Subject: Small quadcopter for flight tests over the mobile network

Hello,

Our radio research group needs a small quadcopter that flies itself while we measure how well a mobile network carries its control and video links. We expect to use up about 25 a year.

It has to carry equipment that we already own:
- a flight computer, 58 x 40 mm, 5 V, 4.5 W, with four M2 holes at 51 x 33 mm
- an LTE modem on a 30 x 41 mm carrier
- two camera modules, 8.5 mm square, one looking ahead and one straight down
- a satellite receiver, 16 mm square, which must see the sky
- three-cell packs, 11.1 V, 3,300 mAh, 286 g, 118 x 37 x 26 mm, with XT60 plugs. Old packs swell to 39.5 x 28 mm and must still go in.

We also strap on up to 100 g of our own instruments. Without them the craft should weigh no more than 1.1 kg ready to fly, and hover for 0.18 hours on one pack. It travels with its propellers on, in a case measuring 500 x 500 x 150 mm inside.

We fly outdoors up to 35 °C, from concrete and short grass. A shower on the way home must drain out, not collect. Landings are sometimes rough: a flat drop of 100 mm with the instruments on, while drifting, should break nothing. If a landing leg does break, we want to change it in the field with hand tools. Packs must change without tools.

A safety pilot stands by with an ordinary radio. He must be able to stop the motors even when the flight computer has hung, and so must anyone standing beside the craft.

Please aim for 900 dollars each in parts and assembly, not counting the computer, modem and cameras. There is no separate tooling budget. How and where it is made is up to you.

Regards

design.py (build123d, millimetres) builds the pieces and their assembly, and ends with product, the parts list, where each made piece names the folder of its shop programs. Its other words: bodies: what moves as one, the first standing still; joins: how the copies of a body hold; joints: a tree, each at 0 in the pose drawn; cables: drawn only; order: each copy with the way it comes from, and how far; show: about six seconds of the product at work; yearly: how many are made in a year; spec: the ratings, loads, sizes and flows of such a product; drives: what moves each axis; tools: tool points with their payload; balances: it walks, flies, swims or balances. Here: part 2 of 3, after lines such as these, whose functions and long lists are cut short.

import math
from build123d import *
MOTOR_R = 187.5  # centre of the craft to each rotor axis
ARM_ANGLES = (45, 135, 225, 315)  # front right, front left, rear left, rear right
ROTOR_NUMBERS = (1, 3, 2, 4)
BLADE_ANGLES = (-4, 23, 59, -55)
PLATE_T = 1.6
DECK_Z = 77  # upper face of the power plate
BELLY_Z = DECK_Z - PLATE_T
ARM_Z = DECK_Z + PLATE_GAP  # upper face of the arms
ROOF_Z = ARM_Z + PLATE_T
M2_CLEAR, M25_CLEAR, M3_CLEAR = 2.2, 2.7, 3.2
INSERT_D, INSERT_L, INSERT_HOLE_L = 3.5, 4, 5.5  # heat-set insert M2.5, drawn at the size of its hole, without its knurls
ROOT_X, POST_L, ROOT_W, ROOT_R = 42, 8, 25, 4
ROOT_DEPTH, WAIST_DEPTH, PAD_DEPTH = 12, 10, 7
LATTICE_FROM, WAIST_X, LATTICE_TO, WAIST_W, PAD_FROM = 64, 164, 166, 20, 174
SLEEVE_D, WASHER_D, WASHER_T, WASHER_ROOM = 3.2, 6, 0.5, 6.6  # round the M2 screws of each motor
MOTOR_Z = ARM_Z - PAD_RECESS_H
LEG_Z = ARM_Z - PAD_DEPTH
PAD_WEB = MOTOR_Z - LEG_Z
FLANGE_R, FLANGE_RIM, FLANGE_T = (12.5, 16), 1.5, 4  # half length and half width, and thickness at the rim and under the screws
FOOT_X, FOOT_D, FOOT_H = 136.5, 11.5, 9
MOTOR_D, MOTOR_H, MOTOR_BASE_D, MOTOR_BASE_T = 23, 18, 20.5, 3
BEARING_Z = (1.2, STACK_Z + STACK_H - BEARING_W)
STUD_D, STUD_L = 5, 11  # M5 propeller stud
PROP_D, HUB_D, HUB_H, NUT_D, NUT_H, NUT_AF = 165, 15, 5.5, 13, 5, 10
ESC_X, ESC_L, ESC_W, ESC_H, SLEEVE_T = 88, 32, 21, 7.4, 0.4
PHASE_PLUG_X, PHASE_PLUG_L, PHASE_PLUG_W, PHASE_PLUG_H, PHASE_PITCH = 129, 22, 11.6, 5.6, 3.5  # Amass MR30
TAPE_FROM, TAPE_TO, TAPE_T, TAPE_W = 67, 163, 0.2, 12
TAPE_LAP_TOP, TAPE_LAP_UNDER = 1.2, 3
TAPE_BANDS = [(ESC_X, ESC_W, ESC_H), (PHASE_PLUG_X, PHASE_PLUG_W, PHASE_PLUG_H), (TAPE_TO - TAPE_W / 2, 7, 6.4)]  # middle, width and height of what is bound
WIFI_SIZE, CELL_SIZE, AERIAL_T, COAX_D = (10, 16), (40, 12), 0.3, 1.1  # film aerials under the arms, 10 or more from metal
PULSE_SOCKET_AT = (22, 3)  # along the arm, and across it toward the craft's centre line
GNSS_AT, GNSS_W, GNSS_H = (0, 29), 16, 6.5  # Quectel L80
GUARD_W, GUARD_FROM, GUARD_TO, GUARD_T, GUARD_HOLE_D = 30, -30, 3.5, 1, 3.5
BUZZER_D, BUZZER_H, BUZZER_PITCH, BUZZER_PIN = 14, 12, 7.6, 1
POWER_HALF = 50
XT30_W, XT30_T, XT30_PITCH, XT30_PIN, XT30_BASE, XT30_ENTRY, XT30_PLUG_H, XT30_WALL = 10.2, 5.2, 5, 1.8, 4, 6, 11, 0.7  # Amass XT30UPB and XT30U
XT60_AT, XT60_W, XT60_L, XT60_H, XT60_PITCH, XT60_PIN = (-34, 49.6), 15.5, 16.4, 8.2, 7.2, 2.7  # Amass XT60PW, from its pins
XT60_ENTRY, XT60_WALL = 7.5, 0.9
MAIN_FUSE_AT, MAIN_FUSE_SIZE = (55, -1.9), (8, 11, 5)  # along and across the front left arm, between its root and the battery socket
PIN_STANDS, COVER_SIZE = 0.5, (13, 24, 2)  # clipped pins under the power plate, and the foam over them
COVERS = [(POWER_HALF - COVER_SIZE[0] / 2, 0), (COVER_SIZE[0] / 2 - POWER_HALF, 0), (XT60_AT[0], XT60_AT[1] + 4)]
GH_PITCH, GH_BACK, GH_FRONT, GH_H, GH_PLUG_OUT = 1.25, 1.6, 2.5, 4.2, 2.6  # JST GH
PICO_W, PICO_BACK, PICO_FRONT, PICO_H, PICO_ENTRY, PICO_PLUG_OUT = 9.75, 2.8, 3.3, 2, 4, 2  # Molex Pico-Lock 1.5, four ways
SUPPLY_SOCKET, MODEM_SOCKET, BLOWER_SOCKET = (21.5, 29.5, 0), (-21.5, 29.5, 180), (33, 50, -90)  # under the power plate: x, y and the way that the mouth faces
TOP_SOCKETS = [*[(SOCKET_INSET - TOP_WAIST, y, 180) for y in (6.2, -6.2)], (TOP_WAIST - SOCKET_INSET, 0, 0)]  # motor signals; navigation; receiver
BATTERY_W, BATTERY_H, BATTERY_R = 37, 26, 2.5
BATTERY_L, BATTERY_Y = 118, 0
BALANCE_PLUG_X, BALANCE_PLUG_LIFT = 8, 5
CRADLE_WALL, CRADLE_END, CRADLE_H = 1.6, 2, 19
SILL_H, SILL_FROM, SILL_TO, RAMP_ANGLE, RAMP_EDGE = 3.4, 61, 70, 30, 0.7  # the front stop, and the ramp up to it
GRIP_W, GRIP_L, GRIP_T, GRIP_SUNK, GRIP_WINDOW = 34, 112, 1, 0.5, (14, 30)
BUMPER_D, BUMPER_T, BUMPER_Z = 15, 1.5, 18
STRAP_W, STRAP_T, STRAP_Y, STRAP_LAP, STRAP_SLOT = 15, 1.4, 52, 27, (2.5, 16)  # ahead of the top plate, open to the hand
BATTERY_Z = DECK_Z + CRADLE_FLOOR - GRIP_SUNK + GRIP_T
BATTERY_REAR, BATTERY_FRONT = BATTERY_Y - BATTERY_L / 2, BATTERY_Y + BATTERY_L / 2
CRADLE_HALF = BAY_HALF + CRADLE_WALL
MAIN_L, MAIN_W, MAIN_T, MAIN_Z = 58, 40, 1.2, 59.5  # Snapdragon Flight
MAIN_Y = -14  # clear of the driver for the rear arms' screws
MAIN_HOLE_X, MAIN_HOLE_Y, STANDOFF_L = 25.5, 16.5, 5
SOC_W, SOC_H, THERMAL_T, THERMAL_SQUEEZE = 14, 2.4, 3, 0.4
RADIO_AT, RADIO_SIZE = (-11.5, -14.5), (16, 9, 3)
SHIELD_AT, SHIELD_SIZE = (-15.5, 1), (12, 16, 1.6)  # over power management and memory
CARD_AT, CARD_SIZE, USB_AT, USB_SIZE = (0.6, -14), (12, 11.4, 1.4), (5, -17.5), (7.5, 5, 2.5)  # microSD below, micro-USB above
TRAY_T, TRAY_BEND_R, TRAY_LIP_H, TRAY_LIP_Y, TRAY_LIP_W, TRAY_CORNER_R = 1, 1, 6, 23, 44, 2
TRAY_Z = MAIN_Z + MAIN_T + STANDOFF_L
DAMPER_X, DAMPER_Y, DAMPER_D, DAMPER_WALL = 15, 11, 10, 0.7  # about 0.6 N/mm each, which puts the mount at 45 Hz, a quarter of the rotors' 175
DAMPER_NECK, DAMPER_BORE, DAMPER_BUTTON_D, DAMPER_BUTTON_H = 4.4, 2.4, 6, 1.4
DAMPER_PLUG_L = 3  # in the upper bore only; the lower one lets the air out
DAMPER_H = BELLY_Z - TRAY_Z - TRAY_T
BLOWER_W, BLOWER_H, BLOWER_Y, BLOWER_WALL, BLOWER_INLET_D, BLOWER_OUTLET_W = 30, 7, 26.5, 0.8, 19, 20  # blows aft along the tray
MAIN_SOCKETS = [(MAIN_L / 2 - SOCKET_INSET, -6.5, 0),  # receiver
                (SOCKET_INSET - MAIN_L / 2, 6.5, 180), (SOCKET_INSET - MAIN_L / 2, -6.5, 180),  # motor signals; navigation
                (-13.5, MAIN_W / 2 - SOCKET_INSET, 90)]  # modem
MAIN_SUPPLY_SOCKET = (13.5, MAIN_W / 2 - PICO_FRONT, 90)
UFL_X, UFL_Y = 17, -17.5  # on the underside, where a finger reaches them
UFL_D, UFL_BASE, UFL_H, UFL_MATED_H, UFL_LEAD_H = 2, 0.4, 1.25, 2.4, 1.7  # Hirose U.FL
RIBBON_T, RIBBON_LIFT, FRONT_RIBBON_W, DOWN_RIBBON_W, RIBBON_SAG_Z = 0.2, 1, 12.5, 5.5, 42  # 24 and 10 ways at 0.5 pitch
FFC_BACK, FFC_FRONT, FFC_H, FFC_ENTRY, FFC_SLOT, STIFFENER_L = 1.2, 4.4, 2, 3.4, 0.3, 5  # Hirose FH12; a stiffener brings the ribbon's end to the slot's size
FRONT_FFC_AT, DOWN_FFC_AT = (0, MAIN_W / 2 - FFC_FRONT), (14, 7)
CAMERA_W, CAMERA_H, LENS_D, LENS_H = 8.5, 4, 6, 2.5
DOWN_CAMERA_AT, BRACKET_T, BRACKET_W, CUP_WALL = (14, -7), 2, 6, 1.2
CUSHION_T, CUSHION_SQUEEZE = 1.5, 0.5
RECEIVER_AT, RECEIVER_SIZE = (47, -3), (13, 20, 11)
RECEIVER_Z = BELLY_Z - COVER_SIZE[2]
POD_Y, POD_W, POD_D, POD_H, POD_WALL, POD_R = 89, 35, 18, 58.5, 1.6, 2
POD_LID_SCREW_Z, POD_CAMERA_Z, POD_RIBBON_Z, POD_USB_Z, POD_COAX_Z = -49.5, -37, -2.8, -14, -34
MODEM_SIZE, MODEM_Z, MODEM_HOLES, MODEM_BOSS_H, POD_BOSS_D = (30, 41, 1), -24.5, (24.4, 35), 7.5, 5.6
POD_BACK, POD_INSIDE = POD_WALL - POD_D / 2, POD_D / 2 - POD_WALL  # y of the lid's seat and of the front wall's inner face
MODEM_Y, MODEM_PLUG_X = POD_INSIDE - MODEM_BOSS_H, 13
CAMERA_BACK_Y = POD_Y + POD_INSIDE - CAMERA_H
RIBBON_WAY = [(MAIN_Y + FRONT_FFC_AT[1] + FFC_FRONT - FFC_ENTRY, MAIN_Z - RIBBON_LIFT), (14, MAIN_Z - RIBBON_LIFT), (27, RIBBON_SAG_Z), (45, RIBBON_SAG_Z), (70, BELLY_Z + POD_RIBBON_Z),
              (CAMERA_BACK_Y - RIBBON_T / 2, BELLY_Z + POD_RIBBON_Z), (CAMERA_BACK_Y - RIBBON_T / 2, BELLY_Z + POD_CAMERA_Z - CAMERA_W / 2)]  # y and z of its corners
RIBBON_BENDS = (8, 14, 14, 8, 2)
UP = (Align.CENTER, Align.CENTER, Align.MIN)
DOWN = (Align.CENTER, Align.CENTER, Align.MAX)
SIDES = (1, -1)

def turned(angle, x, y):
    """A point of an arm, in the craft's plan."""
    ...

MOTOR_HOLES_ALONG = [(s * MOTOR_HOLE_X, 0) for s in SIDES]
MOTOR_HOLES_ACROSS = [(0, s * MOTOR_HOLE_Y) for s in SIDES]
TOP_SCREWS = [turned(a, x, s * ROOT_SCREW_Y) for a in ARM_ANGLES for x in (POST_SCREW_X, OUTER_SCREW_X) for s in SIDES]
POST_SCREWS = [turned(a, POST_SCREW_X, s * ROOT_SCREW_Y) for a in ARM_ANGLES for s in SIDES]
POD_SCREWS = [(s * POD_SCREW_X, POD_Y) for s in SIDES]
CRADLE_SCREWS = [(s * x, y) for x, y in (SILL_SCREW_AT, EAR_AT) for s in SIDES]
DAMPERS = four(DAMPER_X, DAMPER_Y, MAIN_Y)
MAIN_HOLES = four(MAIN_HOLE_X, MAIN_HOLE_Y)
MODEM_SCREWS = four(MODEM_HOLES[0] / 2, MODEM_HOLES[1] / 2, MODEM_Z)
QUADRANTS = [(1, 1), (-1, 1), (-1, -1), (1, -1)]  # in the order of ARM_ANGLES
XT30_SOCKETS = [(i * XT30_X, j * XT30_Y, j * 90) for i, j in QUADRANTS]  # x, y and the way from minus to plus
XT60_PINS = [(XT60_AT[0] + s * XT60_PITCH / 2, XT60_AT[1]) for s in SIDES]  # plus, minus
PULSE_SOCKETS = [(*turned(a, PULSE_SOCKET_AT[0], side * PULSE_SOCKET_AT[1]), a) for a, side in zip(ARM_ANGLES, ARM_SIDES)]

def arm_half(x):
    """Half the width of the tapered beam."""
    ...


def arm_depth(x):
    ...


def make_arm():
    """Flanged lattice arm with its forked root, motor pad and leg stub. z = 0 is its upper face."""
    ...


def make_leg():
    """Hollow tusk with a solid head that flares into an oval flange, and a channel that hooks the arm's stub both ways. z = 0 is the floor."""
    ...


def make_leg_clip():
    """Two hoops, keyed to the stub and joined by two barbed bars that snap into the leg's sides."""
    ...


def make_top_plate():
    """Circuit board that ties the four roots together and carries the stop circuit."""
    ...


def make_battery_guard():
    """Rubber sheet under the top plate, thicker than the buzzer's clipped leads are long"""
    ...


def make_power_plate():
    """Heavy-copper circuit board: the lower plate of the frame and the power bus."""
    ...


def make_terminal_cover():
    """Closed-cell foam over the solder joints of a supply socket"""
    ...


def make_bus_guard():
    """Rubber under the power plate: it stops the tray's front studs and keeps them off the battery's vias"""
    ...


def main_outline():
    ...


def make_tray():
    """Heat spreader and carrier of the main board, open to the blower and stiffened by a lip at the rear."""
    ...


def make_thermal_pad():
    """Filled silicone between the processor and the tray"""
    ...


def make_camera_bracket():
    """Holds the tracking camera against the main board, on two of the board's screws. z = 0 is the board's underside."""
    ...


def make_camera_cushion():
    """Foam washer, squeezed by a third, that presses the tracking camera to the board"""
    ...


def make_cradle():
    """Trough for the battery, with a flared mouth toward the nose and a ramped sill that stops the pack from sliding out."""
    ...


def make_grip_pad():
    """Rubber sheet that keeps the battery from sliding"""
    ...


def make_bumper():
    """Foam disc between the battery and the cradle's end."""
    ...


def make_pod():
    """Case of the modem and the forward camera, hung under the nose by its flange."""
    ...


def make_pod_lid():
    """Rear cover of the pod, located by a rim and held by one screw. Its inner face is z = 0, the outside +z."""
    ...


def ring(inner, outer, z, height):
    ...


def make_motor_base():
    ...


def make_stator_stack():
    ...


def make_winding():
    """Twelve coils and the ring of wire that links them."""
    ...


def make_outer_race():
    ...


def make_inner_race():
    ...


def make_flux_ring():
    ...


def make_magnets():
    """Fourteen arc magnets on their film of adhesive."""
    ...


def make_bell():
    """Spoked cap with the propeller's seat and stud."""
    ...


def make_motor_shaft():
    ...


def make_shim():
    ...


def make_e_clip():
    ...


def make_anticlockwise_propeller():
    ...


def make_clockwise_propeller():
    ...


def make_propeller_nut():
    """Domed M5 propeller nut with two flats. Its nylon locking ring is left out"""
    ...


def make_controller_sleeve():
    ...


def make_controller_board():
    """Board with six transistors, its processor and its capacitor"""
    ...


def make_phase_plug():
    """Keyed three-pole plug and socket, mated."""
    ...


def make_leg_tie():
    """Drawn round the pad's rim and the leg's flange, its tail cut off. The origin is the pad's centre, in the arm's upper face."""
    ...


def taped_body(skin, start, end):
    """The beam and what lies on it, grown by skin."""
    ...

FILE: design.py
def make_tape_wrap():
    """Amber tape along both rails, and three turns round the controller, the plug and the phase wires."""
    ends = [TAPE_FROM - 1, *[x + s * TAPE_W / 2 for x, _, _ in TAPE_BANDS for s in (-1, 1)]]
    with BuildPart() as tape:
        add(taped_body(TAPE_T, TAPE_FROM, TAPE_TO))
        add(taped_body(0, TAPE_FROM - 1, TAPE_TO + 1), mode=Mode.SUBTRACT)
        for lap, reach in ((TAPE_LAP_TOP, ESC_H), (TAPE_LAP_UNDER, -ROOT_DEPTH)):
            with BuildSketch(Plane.XY.offset(-2)):
                for a, b in zip(ends[::2], ends[1::2]):
                    Polygon(*[(x, s * (arm_half(x) - lap)) for x, s in ((a, -1), (b, -1), (b, 1), (a, 1))], align=None)
            extrude(amount=reach, mode=Mode.SUBTRACT)
    return tape.part


# ================================================================ Bought: supply, electronics and plugs

def block(length, width, height, corner, edge=0.0):
    with BuildPart() as part:
        with BuildSketch():
            RectangleRounded(length, width, corner)
        extrude(amount=height)
        if edge:
            chamfer(part.faces().sort_by(Axis.Z)[-1].edges(), edge)
    return part.part


def make_battery():
    with BuildPart() as battery:
        Box(BATTERY_W, BATTERY_L, BATTERY_H, align=UP)
        fillet(battery.edges(), BATTERY_R)
    return battery.part


def make_balance_plug():
    """JST XH, four ways, tucked against the pack's front"""
    with BuildPart() as plug:
        Box(12.3, 4.1, 7.5, align=(Align.CENTER, Align.MIN, Align.MIN))
        with Locations((0, 4.1, 0)):
            with GridLocations(7.5, 0, 2, 1):
                Box(0.8, 0.7, 5, align=(Align.CENTER, Align.MIN, Align.MIN))
    return plug.part


def make_strap():
    """Round the battery and the cradle's walls, through the power plate, and closed on top. z = 0 is the plate's underside"""
    wall, high = PLATE_T + CRADLE_H, BATTERY_Z + BATTERY_H - BELLY_Z
    reach, drop = CRADLE_HALF - BATTERY_W / 2 + BATTERY_R, high - BATTERY_R - wall
    lean = math.atan2(reach, drop) - math.asin(BATTERY_R / math.hypot(reach, drop))  # taut from the wall's top to the pack's round edge
    with BuildSketch() as held:
        half = [(CRADLE_HALF, 0), (CRADLE_HALF, wall), (CRADLE_HALF - (high - wall) * math.tan(lean), high)]
        Polygon(*half, *[(-x, z) for x, z in half[::-1]], align=None)
        fillet(held.vertices().group_by(Axis.Y)[-1], BATTERY_R)
    with BuildPart() as strap:
        with BuildSketch(Plane.XZ):
            offset(held.sketch, amount=STRAP_T)
            add(held.sketch, mode=Mode.SUBTRACT)
            with Locations((0, high + STRAP_T)):
                Rectangle(STRAP_LAP, 2 * STRAP_T)  # the end that hooks on
        extrude(amount=STRAP_W / 2, both=True)
    return strap.part


def xt60_section(inset):
    """The keyed outline of an XT60, standing on z = 0."""
    with BuildSketch(Plane.XZ) as section:
        with Locations((0, XT60_H / 2)):
            Rectangle(XT60_W - 2 * inset, XT60_H - 2 * inset)
        chamfer(section.vertices().group_by(Axis.X)[0], 2.4 - 0.6 * inset)  # the minus side
    return section.sketch


def make_battery_socket():
    """Its pins are at the origin, its mouth toward +y."""
    with BuildPart() as socket:
        extrude(Pos(0, -1.9) * xt60_section(0), amount=XT60_L + 1.9, dir=(0, 1, 0))
        extrude(Pos(0, XT60_L) * xt60_section(XT60_WALL), amount=XT60_ENTRY, dir=(0, -1, 0), mode=Mode.SUBTRACT)
        with GridLocations(XT60_PITCH, 0, 2, 1):
            Cylinder(XT60_PIN / 2 - 0.1, PLATE_T + PIN_STANDS, align=DOWN)
    return socket.part


def make_battery_plug():
    with BuildPart() as plug:
        extrude(xt60_section(0), amount=8, dir=(0, 1, 0))
        extrude(xt60_section(XT60_WALL - 0.02), amount=XT60_ENTRY, dir=(0, -1, 0))
        with Locations(*[(1, y, XT60_H) for y in (2, 4, 6)]):
            Box(9, 0.8, 0.8, mode=Mode.SUBTRACT)  # finger grooves
    return plug.part


def xt30_section(inset):
    """The keyed outline of an XT30: plus toward +x, the minus end round."""
    with BuildSketch() as section:
        Rectangle(XT30_W - 2 * inset, XT30_T - 2 * inset)
        fillet(section.vertices().group_by(Axis.X)[0], XT30_T / 2 - inset - 0.2)
    return section.sketch


def make_controller_socket():
    """Stands on the power plate"""
    with BuildPart() as socket:
        extrude(xt30_section(0), amount=XT30_BASE, dir=(0, 0, 1))
        extrude(xt30_section(XT30_WALL - 0.02), amount=XT30_BASE + XT30_ENTRY, dir=(0, 0, 1))
        with GridLocations(XT30_PITCH, 0, 2, 1):
            Cylinder(XT30_PIN / 2 - 0.1, PLATE_T + PIN_STANDS, align=DOWN)
    return socket.part


def make_controller_plug():
    with BuildPart() as plug:
        extrude(xt30_section(0), amount=XT30_PLUG_H, dir=(0, 0, 1))
        extrude(xt30_section(XT30_WALL), amount=XT30_ENTRY, dir=(0, 0, 1), mode=Mode.SUBTRACT)
    return plug.part


def gh_socket(ways):
    """Its mouth faces +x."""
    with BuildPart() as socket:
        with Locations((-GH_BACK, 0, 0)):
            Box(GH_BACK + GH_FRONT, (ways + 1) * GH_PITCH + 2, GH_H, align=(Align.MIN, Align.CENTER, Align.MIN))
        with Locations((GH_FRONT, 0, 0.5)):
            Box(3.2, (ways + 1) * GH_PITCH + 0.1, 3.1, align=(Align.MAX, Align.CENTER, Align.MIN), mode=Mode.SUBTRACT)
        with Locations((0.8, 0, GH_H)):
            Box(1.6, 3.2, 2, mode=Mode.SUBTRACT)  # window for the latch
    return socket.part


def gh_plug(ways):
    with BuildPart() as plug:
        with Locations((GH_FRONT - 3.2, 0, 0.5)):
            Box(3.2 + GH_PLUG_OUT, (ways + 1) * GH_PITCH, 3.05, align=(Align.MIN, Align.CENTER, Align.MIN))
        with BuildSketch(Plane.XZ):
            Polygon((0.2, 3.55), (1.55, 3.55), (1.55, 3.95), (1.2, 3.95), align=None)  # latch
        extrude(amount=1.4, both=True)
        with Locations((GH_FRONT + GH_PLUG_OUT, 0, 3.55)):
            Box(1.8, 3, 0.6, align=(Align.MAX, Align.CENTER, Align.MIN))  # thumb pad
    return plug.part


def make_signal_socket():
    return gh_socket(6)


def make_signal_plug():
    return gh_plug(6)


def make_pulse_socket():
    return gh_socket(2)


def make_pulse_plug():
    return gh_plug(2)


def make_supply_socket():
    """Its mouth faces +x"""
    with BuildPart() as socket:
        with Locations((PICO_FRONT, 0, 0)):
            Box(PICO_BACK + PICO_FRONT, PICO_W, PICO_H, align=(Align.MAX, Align.CENTER, Align.MIN))
        with Locations((PICO_FRONT, 0, PICO_H / 2)):
            Box(PICO_ENTRY, 7.1, 1.5, align=(Align.MAX, Align.CENTER, Align.CENTER), mode=Mode.SUBTRACT)
        with Locations((0.8, 0, PICO_H / 2)):
            Box(1.6, PICO_W, 1.2, mode=Mode.SUBTRACT)  # windows for the two latches
    return socket.part


def make_supply_plug():
    with BuildPart() as plug:
        with Locations((PICO_FRONT - PICO_ENTRY, 0, PICO_H / 2)):
            Box(PICO_ENTRY + PICO_PLUG_OUT, 7, 1.45, align=(Align.MIN, Align.CENTER, Align.CENTER))
        with BuildSketch(Plane.XY.offset(PICO_H / 2)):
            Polygon((0.2, 3.5), (1.55, 3.5), (1.55, 3.9), (1.2, 3.9), align=None)  # latch
            mirror(about=Plane.XZ)
        extrude(amount=0.5, both=True)
    return plug.part


def ribbon_socket(width):
    """Its mouth faces +y."""
    with BuildPart() as socket:
        with Locations((0, FFC_FRONT, 0)):
            Box(width + 2.6, FFC_FRONT + FFC_BACK, FFC_H, align=(Align.CENTER, Align.MAX, Align.MIN))
        with Locations((0, FFC_FRONT, RIBBON_LIFT)):
            Box(width + 0.1, FFC_ENTRY, FFC_SLOT, align=(Align.CENTER, Align.MAX, Align.CENTER), mode=Mode.SUBTRACT)
    return socket.part


def make_front_ribbon_socket():
    return ribbon_socket(FRONT_RIBBON_W)


def make_down_ribbon_socket():
    return ribbon_socket(DOWN_RIBBON_W)


def make_front_ribbon():
    """From the main board's socket, in a slack loop, over the modem and down to the camera's back."""
    with BuildPart() as ribbon:
        with BuildSketch(Plane.YZ):
            with BuildLine():
                FilletPolyline(*RIBBON_WAY, radius=RIBBON_BENDS)
            trace(line_width=RIBBON_T)
        extrude(amount=FRONT_RIBBON_W / 2, both=True)
        with Locations((0, *RIBBON_WAY[0])):
            Box(FRONT_RIBBON_W, STIFFENER_L, FFC_SLOT, align=(Align.CENTER, Align.MIN, Align.CENTER))
    return ribbon.part


def make_down_ribbon():
    """Straight, from the tracking camera's side into its socket"""
    length = DOWN_FFC_AT[1] - FFC_FRONT + FFC_ENTRY - DOWN_CAMERA_AT[1] - CAMERA_W / 2
    with BuildPart() as ribbon:
        Box(DOWN_RIBBON_W, length, RIBBON_T, align=(Align.CENTER, Align.MIN, Align.CENTER))
        with Locations((0, length, 0)):
            Box(DOWN_RIBBON_W, STIFFENER_L, FFC_SLOT, align=(Align.CENTER, Align.MAX, Align.CENTER))
    return ribbon.part


def make_camera():
    """Its back is z = 0, and it looks along +z."""
    with BuildPart() as camera:
        Box(CAMERA_W, CAMERA_W, CAMERA_H, align=UP)
        Cylinder(LENS_D / 2, CAMERA_H + LENS_H, align=UP)
        with Locations((0, 0, CAMERA_H + LENS_H)):
            CounterSinkHole(1, 2.2, 0.8, 120)
    return camera.part


def make_modem():
    """Carrier with the shielded module below, and the SIM holder and its plugs on +z, toward the lid"""
    with BuildPart() as modem:
        Box(*MODEM_SIZE, align=UP)
        with Locations((0, 0, MODEM_SIZE[2])):
            Box(14, 15, 1.5, align=UP)
            with Locations((3 - MODEM_PLUG_X, POD_USB_Z - MODEM_Z)):
                Box(6, 5, 3.5, align=UP)
            with Locations(*[(s * (MODEM_PLUG_X - 1.5), POD_COAX_Z - MODEM_Z) for s in SIDES]):
                Box(3, 3, 2.6, align=UP)
        Box(26, 27, 2.4, align=DOWN)
        with GridLocations(*MODEM_HOLES, 2, 2):
            Hole(2.4 / 2)
    return modem.part


def make_main_board():
    """The bought flight computer's board."""
    with BuildPart() as board:
        extrude(main_outline(), amount=MAIN_T)
        with Locations(*MAIN_HOLES):
            Hole(M2_CLEAR / 2)
    return board.part


def make_processor():
    return block(SOC_W, SOC_W, SOC_H, 0.4)


def make_radio_module():
    return block(*RADIO_SIZE, 0.5, 0.3)


def make_shield_can():
    return block(*SHIELD_SIZE, 0.5, 0.3)


def shell(size, corner):
    """A sheet-metal socket whose mouth faces -y."""
    with BuildPart() as socket:
        with BuildSketch(Plane.XZ), Locations((0, size[2] / 2)):
            RectangleRounded(size[0], size[2], corner)
        extrude(amount=size[1] / 2, both=True)
        with BuildSketch(Plane.XZ.offset(size[1] / 2)), Locations((0, size[2] / 2)):
            RectangleRounded(size[0] - 0.6, size[2] - 0.6, corner / 2)
        extrude(amount=1 - size[1], mode=Mode.SUBTRACT)
    return socket.part


def make_card_slot():
    return shell(CARD_SIZE, 0.3)


def make_service_socket():
    return shell(USB_SIZE, 0.8)


def make_aerial_socket():
    with BuildPart() as socket:
        Box(3, 3, UFL_BASE, align=UP)
        Cylinder(UFL_D / 2, UFL_H, align=UP)
    return socket.part


def make_aerial_plug():
    """Its lead leaves toward -y"""
    with BuildPart() as plug:
        with Locations((0, 0, UFL_MATED_H)):
            Cylinder(UFL_D / 2 + 0.3, UFL_MATED_H - UFL_BASE, align=DOWN)
        with Locations((0, -1.5, UFL_LEAD_H)):
            Box(1.6, 3, 1.4)
        Cylinder(UFL_D / 2 - 0.02, UFL_H, align=UP, mode=Mode.SUBTRACT)
    return plug.part


def make_blower():
    """Its back is z = 0, its inlet faces +z and its outlet -y. Case and impeller are drawn as one"""
    room_r, room_h = BLOWER_W / 2 - 2, BLOWER_H - 2 * BLOWER_WALL
    with BuildPart() as blower:
        add(block(BLOWER_W, BLOWER_W, BLOWER_H, 3))
        with BuildSketch(Plane.XY.offset(BLOWER_WALL)):
            Circle(room_r)
            Rectangle(BLOWER_OUTLET_W, BLOWER_W / 2, align=(Align.CENTER, Align.MAX))
            Circle(5.5, mode=Mode.SUBTRACT)  # hub
            with PolarLocations(room_r - 4.5, 15):
                Rectangle(4.5, 0.5, rotation=25, mode=Mode.SUBTRACT)
        extrude(amount=room_h, mode=Mode.SUBTRACT)
        with Locations((0, 0, BLOWER_H)):
            Cylinder(BLOWER_INLET_D / 2, 2 * BLOWER_WALL, align=DOWN, mode=Mode.SUBTRACT)
    return blower.part


def make_satellite_receiver():
    """Module under its ceramic patch."""
    with BuildPart() as module:
        Box(GNSS_W, GNSS_W, GNSS_H - 4, align=UP)  # the patch is 4 thick
        add(block(GNSS_W - 1, GNSS_W - 1, GNSS_H, 2, 0.4))
        with Locations((0, 1, GNSS_H)):
            Cylinder(1, 0.8)  # feed pin
    return module.part


def make_buzzer():
    with BuildPart() as buzzer:
        Cylinder(BUZZER_D / 2, BUZZER_H, align=UP)
        fillet(buzzer.edges().group_by(Axis.Z)[-1], 0.8)
        with Locations((0, 0, BUZZER_H)):
            Hole(1, 2)
    return buzzer.part


def make_receiver():
    return block(*RECEIVER_SIZE, 2.5, 1.5)


def make_main_fuse():
    return block(*MAIN_FUSE_SIZE, 0.5, 0.3)


def make_wifi_aerial():
    return block(*WIFI_SIZE, AERIAL_T, 1)


def make_cellular_aerial():
    return block(*CELL_SIZE, AERIAL_T, 1)


def make_damper():
    """Thin-walled silicone ball with a button at each end. z = 0 is the tray's upper face."""
    bore, neck, button, top = DAMPER_BORE / 2, DAMPER_NECK / 2, DAMPER_BUTTON_D / 2, DAMPER_H + PLATE_T
    low, high = (button - 0.4, DAMPER_WALL), (button - 0.4, DAMPER_H - DAMPER_WALL)
    with BuildPart() as damper:
        with BuildSketch(Plane.XZ):
            with BuildLine():
                Polyline((button, 0), (neck, 0), (neck, -TRAY_T), (button, -TRAY_T), (neck, -TRAY_T - DAMPER_BUTTON_H), (bore, -TRAY_T - DAMPER_BUTTON_H), (bore, low[1]), low)
                ThreePointArc(low, (DAMPER_D / 2 - DAMPER_WALL, DAMPER_H / 2), high)
                Polyline(high, (bore, high[1]), (bore, top + DAMPER_BUTTON_H), (neck, top + DAMPER_BUTTON_H), (button, top), (neck, top), (neck, DAMPER_H), (button, DAMPER_H))
                ThreePointArc((button, DAMPER_H), (DAMPER_D / 2, DAMPER_H / 2), (button, 0))
            make_face()
        revolve(axis=Axis.Z)
    return damper.part


def make_damper_plug():
    """Silicone cord, flush with the damper's upper button and drawn at the size of its bore. It shares the damper's origin"""
    with BuildPart() as plug:
        with Locations((0, 0, DAMPER_H + PLATE_T + DAMPER_BUTTON_H)):
            Cylinder(DAMPER_BORE / 2, DAMPER_PLUG_L, align=DOWN)
    return plug.part


# ================================================================ Bought: fasteners

def cap_screw(d, length, head, key):
    with BuildPart() as screw:
        Cylinder(head / 2, d, align=UP)
        Cylinder(d / 2, length, align=DOWN)
        chamfer(screw.edges().group_by(Axis.Z)[0] + screw.edges().group_by(Axis.Z)[-1], 0.1 * d)
        with BuildSketch(Plane.XY.offset(d)):
            RegularPolygon(key / 2, 6, major_radius=False)
        extrude(amount=-0.55 * d, mode=Mode.SUBTRACT)
    return screw.part


def make_frame_screw():
    return cap_screw(2.5, 6, 4.5, 2)


def make_motor_screw():
    return cap_screw(2, 8, 3.8, 1.5)


def make_leg_screw():
    return cap_screw(2, 12, 3.8, 1.5)


def make_board_screw():
    return cap_screw(2, 4, 3.8, 1.5)


def make_bracket_screw():
    return cap_screw(2, 6, 3.8, 1.5)


def make_cradle_screw():
    with BuildPart() as screw:
        Cylinder(1.5, 10, align=DOWN)
        Cone(1.5, 6.72 / 2, 1.86, align=DOWN)
        with BuildSketch():
            RegularPolygon(1, 6, major_radius=False)
        extrude(amount=-1.3, mode=Mode.SUBTRACT)
    return screw.part


def make_pod_screw():
    with BuildPart() as screw:
        Cylinder(2.1, 1.8, align=UP)
        fillet(screw.edges().group_by(Axis.Z)[-1], 0.8)
        Cylinder(1.1, 4.7, align=DOWN)
        with Locations((0, 0, -4.7)):
            Cone(0.2, 1.1, 1.8, align=DOWN)
        with Locations((0, 0, 1.8)):
            Box(2.2, 0.5, 2, mode=Mode.SUBTRACT)
            Box(0.5, 2.2, 2, mode=Mode.SUBTRACT)
    return screw.part


def hexagon(flats, height):
    with BuildPart() as part:
        with BuildSketch():
            RegularPolygon(flats / 2, 6, major_radius=False)
        extrude(amount=height)
    return part.part


def make_cradle_nut():
    with BuildPart() as nut:
        add(hexagon(5.5, 2.4))
        Cylinder(2.6, 4, align=UP)
        fillet(nut.edges().group_by(Axis.Z)[-1], 0.5)
        Hole(1.5)
    return nut.part


def make_tray_nut():
    with BuildPart() as nut:
        add(hexagon(4, 1.6))
        Hole(1)
    return nut.part


def make_standoff():
    with BuildPart() as standoff:
        add(hexagon(4, STANDOFF_L))
        Cylinder(1, 3, align=DOWN)
        with Locations((0, 0, STANDOFF_L)):
            Hole(1, 3.5)
    return standoff.part


def make_motor_sleeve():
    """Takes the screw's preload past the nylon, from the washer to the motor's base. Its knurls are left out"""
    return ring(M2_CLEAR, SLEEVE_D, 0, PAD_WEB)


def make_leg_sleeve():
    """The same through flange and pad, where it also locates the leg."""
    return ring(M2_CLEAR, SLEEVE_D, -FLANGE_T, FLANGE_T + PAD_WEB)


def make_motor_washer():
    return ring(M2_CLEAR, WASHER_D, -WASHER_T, WASHER_T)


def make_insert():
    return ring(2.5, INSERT_D, -INSERT_L, INSERT_L)


# ================================================================ Places

FLIP = Rot(0, 180, 0)
ARMS = [Rot(0, 0, a) for a in ARM_ANGLES]
ARM_TOPS = [arm * Pos(0, 0, ARM_Z) for arm in ARMS]
STATORS = [arm * Pos(MOTOR_R, 0, MOTOR_Z) for arm in ARMS]
ROTORS = [stator * Rot(0, 0, blade - a) for stator, blade, a in zip(STATORS, BLADE_ANGLES, ARM_ANGLES)]
MAIN_TOP = Pos(0, MAIN_Y, MAIN_Z + MAIN_T)
MAIN_UNDER = Pos(0, MAIN_Y, MAIN_Z)
POD = Pos(0, POD_Y, BELLY_Z)
BACKWARD = Rot(90, 0, 0)  # turns +z toward the tail
TOP_PLACES = [Location((x, y, ROOF_Z), way) for x, y, way in TOP_SOCKETS]
*MAIN_PLACES, MAIN_SUPPLY_PLACE = [MAIN_TOP * Location((x, y, 0), way) for x, y, way in (*MAIN_SOCKETS, MAIN_SUPPLY_SOCKET)]
SUPPLY_PLACE, MODEM_PLACE, BLOWER_PLACE = [Location((x, y, BELLY_Z), way) * Rot(180, 0, 0) for x, y, way in (SUPPLY_SOCKET, MODEM_SOCKET, BLOWER_SOCKET)]
SIGNAL_PLACES = [*MAIN_PLACES, MODEM_PLACE, *TOP_PLACES]
AERIAL_PLACES = [MAIN_UNDER * Pos(-s * UFL_X, UFL_Y) * FLIP for s in SIDES]  # left, right
PADS = [arm * Pos(MOTOR_R, 0, LEG_Z) for arm in ARMS]
ARM_SLOPE = math.degrees(math.atan(arm_depth(0) - arm_depth(1)))
UNDER_TAPE = [place * Pos(TAPE_TO, 0, -arm_depth(TAPE_TO) - TAPE_T) * Rot(0, -ARM_SLOPE, 0) * FLIP for place in ARM_TOPS]  # at the tape's outer end; x runs inward
CONTROLLER_SOCKETS = [Location((x, y, DECK_Z), way) for x, y, way in XT30_SOCKETS]
PULSE_PLACES = [Location((x, y, ROOF_Z), way) for x, y, way in PULSE_SOCKETS]

if __name__ == "__main__":
    arm, leg, leg_clip, leg_tie, tape_wrap = make_arm(), make_leg(), make_leg_clip(), make_leg_tie(), make_tape_wrap()
    motor_base, stator_stack, winding, outer_race, inner_race = make_motor_base(), make_stator_stack(), make_winding(), make_outer_race(), make_inner_race()
    bell, flux_ring, magnets, motor_shaft, shim, e_clip = make_bell(), make_flux_ring(), make_magnets(), make_motor_shaft(), make_shim(), make_e_clip()
    anticlockwise, clockwise, propeller_nut = make_anticlockwise_propeller(), make_clockwise_propeller(), make_propeller_nut()
    controller_board, controller_sleeve, phase_plug = make_controller_board(), make_controller_sleeve(), make_phase_plug()
    signal_socket, signal_plug, supply_socket, supply_plug = make_signal_socket(), make_signal_plug(), make_supply_socket(), make_supply_plug()
    aerial_socket, aerial_plug, camera, terminal_cover, bus_guard = make_aerial_socket(), make_aerial_plug(), make_camera(), make_terminal_cover(), make_bus_guard()
    motor_sleeve, leg_sleeve, motor_washer = make_motor_sleeve(), make_leg_sleeve(), make_motor_washer()
    controller_socket, controller_plug, pulse_socket, pulse_plug = make_controller_socket(), make_controller_plug(), make_pulse_socket(), make_pulse_plug()
    wifi_aerial, cellular_aerial, damper, damper_plug, standoff = make_wifi_aerial(), make_cellular_aerial(), make_damper(), make_damper_plug(), make_standoff()
    insert, frame_screw, motor_screw, leg_screw, pod_screw = make_insert(), make_frame_screw(), make_motor_screw(), make_leg_screw(), make_pod_screw()
    board_screw, bracket_screw, cradle_screw, cradle_nut, tray_nut = make_board_screw(), make_bracket_screw(), make_cradle_screw(), make_cradle_nut(), make_tray_nut()
    assembly = Compound(children=[
        Pos(0, 0, BELLY_Z) * make_power_plate(),  # Power plate-1
        Pos(0, 0, ARM_Z) * make_top_plate(),  # Top plate-1
        *[place * arm for place in ARM_TOPS[:2]],  # Front arm
        *[place * arm for place in ARM_TOPS[2:]],  # Rear arm
        *[place * leg for place in ARMS],  # Leg
        *[place * leg_clip for place in ARMS],  # Leg clip
        *[place * Pos(MOTOR_R, 0) * Rot(0, 0, way) * leg_tie for place in ARM_TOPS for way in (0, 180)],  # Leg tie
        *[Pos(x, y, ARM_Z) * insert for x, y in TOP_SCREWS],  # Insert
        *[Pos(x, y, DECK_Z) * FLIP * insert for x, y in POST_SCREWS],  # Insert
        *[Pos(x, y, BELLY_Z) * insert for x, y in POD_SCREWS],  # Insert
        *[Pos(x, y, ROOF_Z) * frame_screw for x, y in TOP_SCREWS],  # Frame screw
        *[Pos(x, y, BELLY_Z) * FLIP * frame_screw for x, y in POST_SCREWS],  # Frame screw
        *[Pos(x, y, DECK_Z) * frame_screw for x, y in POD_SCREWS],  # Frame screw
        *[place * motor_base for place in STATORS],  # Motor base
        *[place * stator_stack for place in STATORS],  # Motor stator
        *[place * winding for place in STATORS],  # Motor winding
        *[place * Pos(0, 0, z) * outer_race for place in STATORS for z in BEARING_Z],  # Motor bearing outer ring
        *[place * Pos(0, 0, z) * inner_race for place in ROTORS for z in BEARING_Z],  # Motor bearing inner ring
        *[place * bell for place in ROTORS],  # Motor bell
        *[place * flux_ring for place in ROTORS],  # Motor flux ring
        *[place * magnets for place in ROTORS],  # Motor magnets
        *[place * motor_shaft for place in ROTORS],  # Motor shaft
        *[place * shim for place in ROTORS],  # Motor shim
        *[place * e_clip for place in ROTORS],  # Motor E-clip
        *[place * Pos(x, y) * motor_sleeve for place in PADS for x, y in MOTOR_HOLES_ALONG],  # Motor sleeve
        *[place * Pos(x, y) * motor_washer for place in PADS for x, y in MOTOR_HOLES_ALONG],  # Motor washer
        *[place * Pos(x, y, -WASHER_T) * FLIP * motor_screw for place in PADS for x, y in MOTOR_HOLES_ALONG],  # Motor screw
        *[place * Pos(x, y) * leg_sleeve for place in PADS for x, y in MOTOR_HOLES_ACROSS],  # Leg sleeve
        *[place * Pos(x, y, -FLANGE_T) * motor_washer for place in PADS for x, y in MOTOR_HOLES_ACROSS],  # Motor washer
        *[place * Pos(x, y, -FLANGE_T - WASHER_T) * FLIP * leg_screw for place in PADS for x, y in MOTOR_HOLES_ACROSS],  # Leg screw
        ROTORS[0] * Pos(0, 0, MOTOR_H) * anticlockwise,  # Front right propeller-1
        ROTORS[1] * Pos(0, 0, MOTOR_H) * clockwise,  # Front left propeller-1
        ROTORS[2] * Pos(0, 0, MOTOR_H) * anticlockwise,  # Rear left propeller-1
        ROTORS[3] * Pos(0, 0, MOTOR_H) * clockwise,  # Rear right propeller-1
        *[place * Pos(0, 0, MOTOR_H + HUB_H) * propeller_nut for place in ROTORS[:2]],  # Front propeller nut
        *[place * Pos(0, 0, MOTOR_H + HUB_H) * propeller_nut for place in ROTORS[2:]],  # Rear propeller nut
        *[place * Pos(ESC_X, 0) * controller_board for place in ARM_TOPS],  # Speed controller
        *[place * Pos(ESC_X, 0) * controller_sleeve for place in ARM_TOPS],  # Speed controller sleeve
        *[place * Pos(PHASE_PLUG_X, 0) * phase_plug for place in ARM_TOPS],  # Phase plug
        *[place * tape_wrap for place in ARM_TOPS],  # Tape wrap
        *[place * controller_socket for place in CONTROLLER_SOCKETS],  # Controller socket
        *[place * Pos(0, 0, XT30_BASE) * controller_plug for place in CONTROLLER_SOCKETS],  # Controller plug
        *[place * pulse_socket for place in PULSE_PLACES],  # Pulse socket
        *[place * pulse_plug for place in PULSE_PLACES],  # Pulse plug
        Pos(0, 0, ARM_Z - GUARD_T) * make_battery_guard(),  # Battery guard-1
        Pos(*GNSS_AT, ROOF_Z) * make_satellite_receiver(),  # Satellite receiver-1
        Pos(0, 0, ROOF_Z) * make_buzzer(),  # Buzzer-1
        Pos(0, 0, DECK_Z) * make_cradle(),  # Cradle-1
        *[Pos(x, y, DECK_Z + SILL_H) * cradle_screw for x, y in CRADLE_SCREWS],  # Cradle screw
        *[Pos(x, y, BELLY_Z) * FLIP * cradle_nut for x, y in CRADLE_SCREWS],  # Cradle nut
        Pos(0, BATTERY_Y, BATTERY_Z - GRIP_T) * make_grip_pad(),  # Grip pad-1
        Pos(0, BATTERY_REAR, DECK_Z + BUMPER_Z) * BACKWARD * make_bumper(),  # Bumper-1
        Pos(0, BATTERY_Y, BATTERY_Z) * make_battery(),  # Battery-1
        Pos(BALANCE_PLUG_X, BATTERY_FRONT, BATTERY_Z + BALANCE_PLUG_LIFT) * make_balance_plug(),  # Balance plug-1
        Pos(0, STRAP_Y, BELLY_Z) * make_strap(),  # Battery strap-1
        Pos(*XT60_AT, DECK_Z) * make_battery_socket(),  # Battery socket-1
        Pos(XT60_AT[0], XT60_AT[1] + XT60_L, DECK_Z) * make_battery_plug(),  # Battery plug-1
        ARMS[1] * Pos(*MAIN_FUSE_AT, DECK_Z) * make_main_fuse(),  # Main fuse-1
        *[Pos(x, y, BELLY_Z) * FLIP * terminal_cover for x, y in COVERS],  # Terminal cover
        *[Pos(s * MAIN_HOLE_X, 0, BELLY_Z) * FLIP * bus_guard for s in SIDES],  # Bus guard
        Pos(0, BLOWER_Y, BELLY_Z) * FLIP * make_blower(),  # Blower-1
        BLOWER_PLACE * pulse_socket,  # Blower socket-1
        BLOWER_PLACE * pulse_plug,  # Blower plug-1
        *[Pos(x, y, TRAY_Z + TRAY_T) * damper for x, y in DAMPERS],  # Damper
        *[Pos(x, y, TRAY_Z + TRAY_T) * damper_plug for x, y in DAMPERS],  # Damper plug
        Pos(0, MAIN_Y, TRAY_Z) * make_tray(),  # Tray-1
        *[Pos(x, MAIN_Y + y, TRAY_Z) * FLIP * standoff for x, y in MAIN_HOLES],  # Standoff
        *[Pos(x, MAIN_Y + y, TRAY_Z + TRAY_T) * tray_nut for x, y in MAIN_HOLES],  # Tray nut
        MAIN_TOP * Pos(0, 0, SOC_H - THERMAL_SQUEEZE) * make_thermal_pad(),  # Thermal pad-1
        MAIN_UNDER * make_main_board(),  # Main board-1
        MAIN_TOP * make_processor(),  # Processor-1
        MAIN_TOP * Pos(*RADIO_AT) * make_radio_module(),  # Radio module-1
        MAIN_TOP * Pos(*SHIELD_AT) * make_shield_can(),  # Shield can-1
        MAIN_TOP * Pos(*USB_AT) * make_service_socket(),  # Service socket-1
        MAIN_UNDER * Pos(*CARD_AT) * FLIP * make_card_slot(),  # Card slot-1
        *[place * signal_socket for place in MAIN_PLACES],  # Main board socket
        MAIN_SUPPLY_PLACE * supply_socket,  # Main board supply socket-1
        *[place * aerial_socket for place in AERIAL_PLACES],  # Aerial socket
        *[place * aerial_plug for place in AERIAL_PLACES],  # Aerial plug
        *[MAIN_UNDER * Pos(x, y) * FLIP * board_screw for x, y in MAIN_HOLES[1::2]],  # Board screw
        *[MAIN_UNDER * Pos(x, y, -BRACKET_T) * FLIP * bracket_screw for x, y in MAIN_HOLES[::2]],  # Bracket screw
        MAIN_UNDER * make_camera_bracket(),  # Camera bracket-1
        MAIN_UNDER * Pos(*DOWN_CAMERA_AT, CUSHION_SQUEEZE - CUSHION_T - CAMERA_H) * make_camera_cushion(),  # Camera cushion-1
        MAIN_UNDER * Pos(*DOWN_CAMERA_AT) * FLIP * camera,  # Tracking camera-1
        MAIN_UNDER * Pos(*DOWN_FFC_AT) * Rot(180, 0, 0) * make_down_ribbon_socket(),  # Down ribbon socket-1
        MAIN_UNDER * Pos(DOWN_CAMERA_AT[0], DOWN_CAMERA_AT[1] + CAMERA_W / 2, -RIBBON_LIFT) * make_down_ribbon(),  # Down ribbon-1
        MAIN_UNDER * Pos(*FRONT_FFC_AT) * FLIP * make_front_ribbon_socket(),  # Front ribbon socket-1
        Pos(0, 0, 0) * make_front_ribbon(),  # Front ribbon-1

        *[place * signal_socket for place in (MODEM_PLACE, *TOP_PLACES)],  # Signal socket
        *[place * signal_plug for place in SIGNAL_PLACES],  # Signal plug
        SUPPLY_PLACE * supply_socket,  # Supply socket-1
        *[place * supply_plug for place in (SUPPLY_PLACE, MAIN_SUPPLY_PLACE)],  # Supply plug
        Pos(*RECEIVER_AT, RECEIVER_Z) * FLIP * make_receiver(),  # Receiver-1
        *[place * Pos(WIFI_SIZE[0] / 2, 0) * wifi_aerial for place in UNDER_TAPE[2:]],  # Wi-Fi aerial
        POD * make_pod(),  # Pod-1
        POD * Pos(0, POD_BACK, 0) * BACKWARD * make_pod_lid(),  # Pod lid-1
        POD * Pos(0, MODEM_Y, MODEM_Z) * BACKWARD * make_modem(),  # Modem-1
        Pos(0, CAMERA_BACK_Y, BELLY_Z + POD_CAMERA_Z) * Rot(-90, 0, 0) * camera,  # Forward camera-1
        *[POD * Pos(x, MODEM_Y - MODEM_SIZE[2], z) * BACKWARD * pod_screw for x, z in MODEM_SCREWS],  # Pod screw
        POD * Pos(0, -POD_D / 2, POD_LID_SCREW_Z) * BACKWARD * pod_screw,  # Pod screw
        *[place * Pos(CELL_SIZE[0] / 2, 0) * cellular_aerial for place in UNDER_TAPE[:2]],  # Cellular aerial
    ])


# ================================================================ Harness

def lead(d, finish, *corners, radii=None):
    """A cable along straight runs between corners, each rounded to its radius or to a little over three diameters."""
    points = [Vector(p) for p in corners]
    ways = [(b - a).normalized() for a, b in zip(points, points[1:])]
    through = [(points[0], ways[0])]
    for corner, before, after, radius in zip(points[1:], ways, ways[1:], radii or [3.2 * d] * len(ways)):
        tangent = radius * math.tan(math.radians(before.get_angle(after)) / 2)
        through += [(corner - before * tangent, before), (corner + after * tangent, after)]
    through.append((points[-1], ways[-1]))
    return {"d": d, "finish": finish, "through": [["frame", list(p), list(way)] for p, way in through]}


def arm_leads(angle, side, pins):
    """Supply, signal and phase wires of one arm."""
    def at(x, y, h):
        return *turned(angle, x, y), ARM_Z + h

    inner, outer, pulse_x = ESC_X - ESC_L / 2 + 0.5, ESC_X + ESC_L / 2 - 0.5, PULSE_SOCKET_AT[0] + GH_FRONT + GH_PLUG_OUT
    plug_in, plug_out, pole = PHASE_PLUG_X - PHASE_PLUG_L / 2, PHASE_PLUG_X + PHASE_PLUG_L / 2, PHASE_PLUG_H / 2
    leads = []
    for s, pin, supply, pulse in zip(SIDES, pins, ("red silicone", "black silicone"), ("white silicone", "#e0a020 silicone")):
        y = -side * (6 + 1.5 * s)
        leads.append(lead(2.3, supply, at(inner, y, 3.6), at(LATTICE_FROM + 2, y, 6 - s), (*pin, ARM_Z + 7 - 1.8 * s), (*pin, DECK_Z + XT30_BASE + XT30_PLUG_H)))
        y = side * (PULSE_SOCKET_AT[1] + s * GH_PITCH / 2)
        leads.append(lead(0.9, pulse, at(inner, y, 3.6), at(ROOT_X + POST_L, y, 5), at(pulse_x + 4, y, PLATE_T + GH_H / 2), at(pulse_x, y, PLATE_T + GH_H / 2)))
    for k, finish in zip((-1, 0, 1), ("#e07818 silicone", "#e8d8d0 silicone", "#d03018 silicone")):
        y = k * PHASE_PITCH
        leads.append(lead(1.8, finish, at(outer, 1.4 * y, 3.6), at(outer + 4, 1.4 * y, 3.6), at(plug_in - 4, y, pole), at(plug_in, y, pole)))
        leads.append(lead(1.8, finish, at(plug_out, y, pole), at(plug_out + 3, y, pole), at(TAPE_TO - TAPE_W - 1, 2 * k, 5.2), at(TAPE_TO + 3, 2 * k, 5.2), at(MOTOR_R - 15, 2 * k, 2.1), at(MOTOR_R - 7, 2 * k, 2.1)))
    return leads


def plug_back(place, out=0):
    """Where the lead leaves a signal plug, or so much further out."""
    return (place * Pos(GH_FRONT + GH_PLUG_OUT + out, 0, GH_H / 2)).position


def supply_back(place, out=0):
    return (place * Pos(PICO_FRONT + PICO_PLUG_OUT + out, 0, PICO_H / 2)).position


def supply_leads():
    """Battery, computer, modem and blower."""
    plug_y, pole_z, pack_z = XT60_AT[1] + XT60_L + 8, DECK_Z + XT60_H / 2, BATTERY_Z + BATTERY_H - 3.5
    leads = [lead(3.3, finish, (x, BATTERY_FRONT, pack_z), (pin[0], plug_y + 11, pack_z), (pin[0], plug_y + 11, pole_z), (pin[0], plug_y, pole_z), radii=(10, 10))
             for finish, x, pin in zip(("#e8404c silicone", "black silicone"), (-9, -15), XT60_PINS)]
    high, low = supply_back(SUPPLY_PLACE, 7), supply_back(MAIN_SUPPLY_PLACE, 9)
    leads.append(lead(1.8, "black silicone", supply_back(SUPPLY_PLACE), high, (high.X, high.Y, low.Z), low, supply_back(MAIN_SUPPLY_PLACE)))
    turn, y, z = plug_back(MODEM_PLACE, 5.5), POD_Y + MODEM_Y - 4.3, BELLY_Z + POD_USB_Z
    leads.append(lead(1.6, "black silicone", plug_back(MODEM_PLACE), turn, (turn.X, 42, 70.5), (turn.X, 66, 70.5), (turn.X, y, z), (-MODEM_PLUG_X, y, z)))
    turn = plug_back(BLOWER_PLACE, 10)
    leads.append(lead(1.2, "black silicone", (BLOWER_W / 2, turn.Y, BELLY_Z - BLOWER_H + 1.5), turn, plug_back(BLOWER_PLACE)))
    return leads


def signal_leads():
    """Between the computer, the top plate, the receiver, the modem and the forward camera."""
    (radio, pulses, navigation, usb), edge = MAIN_PLACES, POWER_HALF + 4
    level, modem_y, modem_z = plug_back(pulses).Z, POD_Y + MODEM_Y - 2.3, BELLY_Z + POD_USB_Z
    back, side, middle = RECEIVER_AT[1] - RECEIVER_SIZE[1] / 2, RECEIVER_AT[0] + RECEIVER_SIZE[0] / 2, RECEIVER_Z - RECEIVER_SIZE[2] / 2
    down = [[plug_back(top), plug_back(top, 7), (-edge, y, DECK_Z + 11), (-edge, y, level)] for top, y in zip(TOP_PLACES, (21, plug_back(navigation).Y))]
    return [lead(2.2, "black silicone", *down[0], plug_back(pulses, 11), plug_back(pulses)),
            lead(2.2, "black silicone", *down[1], plug_back(navigation)),
            lead(1.6, "grey silicone", (RECEIVER_AT[0], back, middle - 2), plug_back(radio, 16), plug_back(radio)),
            lead(1.6, "grey silicone", plug_back(TOP_PLACES[2]), plug_back(TOP_PLACES[2], 8), (side + 5.5, 0, DECK_Z + 7), (side + 5.5, 0, middle), (side, 0, middle)),
            lead(2.4, "black rubber", (-MODEM_PLUG_X, modem_y, modem_z), (-35, modem_y, modem_z), (-35, 68, 69), (-35, 36, 68), plug_back(usb, 14), plug_back(usb)),
            lead(RIBBON_T, "#b86a3c plastic", *[(0, y, z) for y, z in RIBBON_WAY], radii=RIBBON_BENDS)]  # the conductors of the front ribbon


def aerial_leads():
    """Round the power plate's edge and out along the arms, and the receiver's own whisker"""
    def to_film(angle, rise_x, length):
        along = [(*turned(angle, x, 0), ARM_Z - arm_depth(x) - TAPE_T - COAX_D / 2) for x in (rise_x, TAPE_TO - length)]
        return (*turned(angle, rise_x, 0), under), *along

    leads, modem_y, modem_z, under = [], POD_Y + MODEM_Y - 3, BELLY_Z + POD_COAX_Z, BELLY_Z - 3
    for s, angle in zip(SIDES, ARM_ANGLES[:2]):
        leads.append(lead(COAX_D, "grey rubber", (s * MODEM_PLUG_X, modem_y, modem_z), (s * 22, modem_y, modem_z), (s * 22, 75, under), *to_film(angle, 67, CELL_SIZE[0])))
    for place, angle in zip(AERIAL_PLACES, ARM_ANGLES[2:]):
        start, turn = [(place * Pos(0, y, UFL_LEAD_H)).position for y in (-3, -9)]
        leads.append(lead(COAX_D, "grey rubber", start, turn, *to_film(angle, 59, WIFI_SIZE[0])))
    leads.append(lead(1, "grey rubber", (RECEIVER_AT[0] - 3, RECEIVER_AT[1] - RECEIVER_SIZE[1] / 2, RECEIVER_Z - 5), (30, -88, RECEIVER_Z - 5)))
    return leads


# ================================================================ The product

def copies(name, first, last=None):
    return [f"{name}-{k}" for k in range(first, (last or first) + 1)]


def put(names, way=None, travel=30, **more):
    return {"put": [names] if isinstance(names, str) else names, **({"from": list(way), "travel": travel} if way else {}), **more}


def tapped(d, pitch, start, end, male=False):
    return {"male": male, "d": d, "pitch": pitch, "from": list(start), "to": list(end)}


def bought(name, material, finish, grams, **more):
    return {"bought": name, "material": material, "finish": finish, "grams": grams, **more}


ABOVE, BELOW, AHEAD, ASTERN = (0, 0, 1), (0, 0, -1), (0, 1, 0), (0, -1, 0)
MOTOR = "brushless outrunner motor 1808, 2300 KV, 11.1 V, 17 A, shaft M5"
CONTROLLER = "brushless speed controller 30 A, 3 cells, 32 x 21 x 7"
COMPUTER = "Snapdragon Flight computer 58 x 40, 5 V, 4.5 W, with its memory, power management, sensors, Wi-Fi and camera ports"
PACK = "lithium polymer pack 3S, 11.1 V, 3300 mAh, 25 C, with balance lead"
ARM_NAMES = ["Front arm-1", "Front arm-2", "Rear arm-1", "Rear arm-2"]
PROPELLERS = [f"{corner} propeller-1" for corner in ("Front right", "Front left", "Rear left", "Rear right")]
PROPELLER_NUTS = ["Front propeller nut-1", "Front propeller nut-2", "Rear propeller nut-1", "Rear propeller nut-2"]
COMPUTER_PARTS = ["Main board-1", "Processor-1", "Radio module-1", "Shield can-1", "Service socket-1", "Card slot-1", "Main board supply socket-1", "Front ribbon socket-1", "Down ribbon socket-1",
                  *copies("Main board socket", 1, 4), *copies("Aerial socket", 1, 2)]
SIGNAL_SOCKETS = copies("Main board socket", 1, 4) + copies("Signal socket", 1, 4)
AERIALS = copies("Cellular aerial", 1, 2) + copies("Wi-Fi aerial", 1, 2)
NUT_THREAD = [tapped(STUD_D, 0.8, (0, 0, 0), (0, 0, NUT_H))]
CORNERS = range(1, 5)
THRUST, LANDING, DRAG = 6.6, 75, 20  # newtons: one rotor at full power; one foot in a dead drop of 100 mm; the ground's pull on it


def stator_parts(k):
    return [f"Motor {part}-{k}" for part in ("base", "stator", "winding")] + copies("Motor bearing outer ring", 2 * k - 1, 2 * k)


def rotor_parts(k):
    return [f"Motor {part}-{k}" for part in ("bell", "flux ring", "magnets", "shaft", "shim", "E-clip")] + copies("Motor bearing inner ring", 2 * k - 1, 2 * k)


def arm_steps(k):
    inward, left, right = [(*turned(ARM_ANGLES[k - 1], x, y), 0) for x, y in ((-1, 0), (0, 1), (0, -1))]
    pair = 2 * k - 1, 2 * k
    return [{"group": f"leg {k}", "steps": [put(f"Leg-{k}"), put(copies("Leg sleeve", *pair), ABOVE, 10)]}, {"group": f"arm {k}", "steps": [
        put(ARM_NAMES[k - 1]), put(copies("Insert", 4 * k - 3, 4 * k), ABOVE, 10), put(copies("Insert", 15 + 2 * k, 16 + 2 * k), BELOW, 10), put(copies("Motor sleeve", *pair), BELOW, 45),
        put(stator_parts(k) + rotor_parts(k), ABOVE), put(copies("Motor washer", *pair), BELOW, 45), put(copies("Motor screw", *pair), BELOW, 50),
        put(f"@leg {k}", BELOW, 50), put(f"Motor washer-{7 + 2 * k}", left, 15), put(f"Motor washer-{8 + 2 * k}", right, 15), put(copies("Leg screw", *pair), BELOW, 15),
        put(f"Leg clip-{k}", inward, 20), put(copies("Leg tie", *pair), in_place="tied"),
        put([f"Speed controller-{k}", f"Speed controller sleeve-{k}"], ABOVE), put(f"Phase plug-{k}", ABOVE), put(f"Tape wrap-{k}", in_place="wound"), put(AERIALS[k - 1], BELOW, 15)]}]


def plugged(name, place):
    """A plug goes into the mouth of its socket."""
    return put(name, (place * Pos(1, 0, 0)).position - place.position, 8)


def foot_load(k, along=0, across=0):
    """A landing on one foot, with the ground's pull along and across its arm."""
    force = Vector(*turned(ARM_ANGLES[k - 1], along, across), LANDING)
    return {"on": f"Leg-{k}", "newtons": round(force.length), "way": list(force.normalized()), "at": [*turned(ARM_ANGLES[k - 1], FOOT_X, 0), 0]}


def spin(turns, pitch=0.0, roll=0.0, yaw=0.0):
    """Turns of the four rotors: faster at the tail to pitch, on the left to roll, on one diagonal to yaw."""
    return [i * j * turns * (1 - j * pitch - i * roll + i * j * yaw) for i, j in QUADRANTS]


def flight(*phases):
    show, angles = [], [0] * 4
    for seconds, turns in phases:
        angles = [a + 360 * t for a, t in zip(angles, turns)]
        show.append({"move": {f"rotor {n}": round(a) for n, a in zip(ROTOR_NUMBERS, angles)}, "seconds": seconds, "steady": True})
    return show


product = {
    "name": "Cellular research quadcopter",
    "yearly": 25,
    "pieces": {
        "Front arm": {"folder": "arm", "material": "PA12", "finish": "#7a1c20 plastic"},
        "Rear arm": {"folder": "arm", "material": "PA12", "finish": "#e6e6ea plastic"},
        "Leg": {"folder": "leg", "material": "PA12", "finish": "#e6dcc6 plastic"},
        "Leg clip": {"folder": "leg_clip", "material": "PA12", "finish": "black plastic"},
        "Power plate": {"folder": "power_plate", "material": "FR4", "finish": "black plastic"},
        "Top plate": {"folder": "top_plate", "material": "FR4", "finish": "black plastic"},
        "Tray": {"folder": "tray", "material": "aluminium 5052-H32", "finish": "#14244a anodised"},
        "Thermal pad": {"folder": "thermal_pad", "material": "silicone", "finish": "grey silicone"},
        "Camera bracket": {"folder": "camera_bracket", "material": "PA12", "finish": "#c8c6bc plastic"},
        "Cradle": {"folder": "cradle", "material": "PA12", "finish": "#14121e plastic"},
        "Camera cushion": {"folder": "camera_cushion", "material": "foam", "finish": "black foam"},
        "Battery guard": {"folder": "battery_guard", "material": "rubber EPDM", "finish": "black rubber"},
        "Bus guard": {"folder": "bus_guard", "material": "rubber EPDM", "finish": "black rubber"},
        "Grip pad": {"folder": "grip_pad", "material": "rubber EPDM", "finish": "black rubber"},
        "Terminal cover": {"folder": "terminal_cover", "material": "foam", "finish": "black foam"},
        "Bumper": {"folder": "bumper", "material": "foam", "finish": "#1c4a90 foam"},
        "Pod": {"folder": "pod", "material": "PA12", "finish": "black plastic"},
        "Pod lid": {"folder": "pod_lid", "material": "PA12", "finish": "black plastic"},
        "Motor base": bought(MOTOR, "aluminium 7075", "black anodised", 2.6, threads=[tapped(2, 0.4, (x, y, 0), (x, y, MOTOR_BASE_T)) for x, y in MOTOR_HOLES_ALONG + MOTOR_HOLES_ACROSS]),
        "Motor stator": bought(MOTOR, "electrical steel", "dark grey steel", 6),
        "Motor winding": bought(MOTOR, "copper", "copper", 4.5),
        "Motor bearing outer ring": bought(MOTOR, "bearing steel", "steel", 0.3),
        "Motor bearing inner ring": bought(MOTOR, "bearing steel", "steel", 0.15),
        "Motor bell": bought(MOTOR, "aluminium 7075", "black anodised", 2, threads=[tapped(STUD_D, 0.8, (0, 0, MOTOR_H), (0, 0, MOTOR_H + STUD_L), male=True)]),
        "Motor flux ring": bought(MOTOR, "mild steel", "black paint", 3.8),
        "Motor magnets": bought(MOTOR, "neodymium", "nickel", 4.8),
        "Motor shaft": bought(MOTOR, "hardened steel", "steel", 1),
        "Motor shim": bought(MOTOR, "brass", "brass", 0.03),
        "Motor E-clip": bought(MOTOR, "spring steel", "blackened steel", 0.1),
        "Front right propeller": bought("propeller 6.5 x 3 inch, anticlockwise, bore 5", "PA6-GF30", "#e01410 plastic", 5),
        "Front left propeller": bought("propeller 6.5 x 3 inch, clockwise, bore 5", "PA6-GF30", "#e01410 plastic", 5),
        "Rear left propeller": bought("propeller 6.5 x 3 inch, anticlockwise, bore 5", "PA6-GF30", "#4c565a plastic", 5),
        "Rear right propeller": bought("propeller 6.5 x 3 inch, clockwise, bore 5", "PA6-GF30", "#4c565a plastic", 5),
        "Front propeller nut": bought("propeller lock nut M5, flanged, red", "aluminium", "#e01410 anodised", 0.9, threads=NUT_THREAD),
        "Rear propeller nut": bought("propeller lock nut M5, flanged, grey", "aluminium", "#4c565a anodised", 0.9, threads=NUT_THREAD),
        "Speed controller": bought(CONTROLLER, "FR4", "#203860 paint", 21),  # with its leads
        "Speed controller sleeve": bought(CONTROLLER, "polyolefin", "#e08c1c plastic", 1),
        "Phase plug": bought("Amass MR30 three-pole plug and socket, 30 A peak", "PA6", "#e8a428 plastic", 3.5),
        "Controller socket": bought("Amass XT30UPB-F board socket, 30 A peak", "PA6", "black plastic", 1.1),
        "Controller plug": bought("Amass XT30U-M plug, 30 A peak", "PA6", "black plastic", 1),
        "Pulse socket": bought("JST GH socket SM02B-GHS-TB", "PA9T", "#e4dcc4 plastic", 0.15),
        "Pulse plug": bought("JST GH plug GHR-02V-S", "PBT", "#ece8dc plastic", 0.1),
        "Tape wrap": bought("self-adhesive polyimide tape, 12 wide, three layers", "polyimide", "#dc8208 plastic", 1.2, flexible=True),
        "Leg tie": bought("cable tie 2.5 x 100, nylon, 80 N", "pa66", "black nylon", 0.2, flexible=True),
        "Battery": bought(PACK, "lithium polymer cells in shrink film", "#a8b8d8 plastic", 285),
        "Balance plug": bought(PACK, "PA66", "white plastic", 1),
        "Battery strap": bought("hook-and-loop battery strap 15 x 170", "fabric", "black fabric", 2.6, flexible=True),
        "Battery socket": bought("Amass XT60PW-M board socket, 60 A, 100 A peak", "PA6", "#b01820 plastic", 5),
        "Battery plug": bought("Amass XT60-F plug, 60 A, 100 A peak", "PA6", "#d82830 plastic", 4),
        "Main fuse": bought("surface-mount fuse 80 A, 32 V, within 11 x 8 x 5", "ceramic", "#e8e4d8 plastic", 1.5),
        "Satellite receiver": bought("Quectel L80-R GPS module with patch aerial, 3.3 V", "ceramic", "#dcdcb0 plastic", 6),
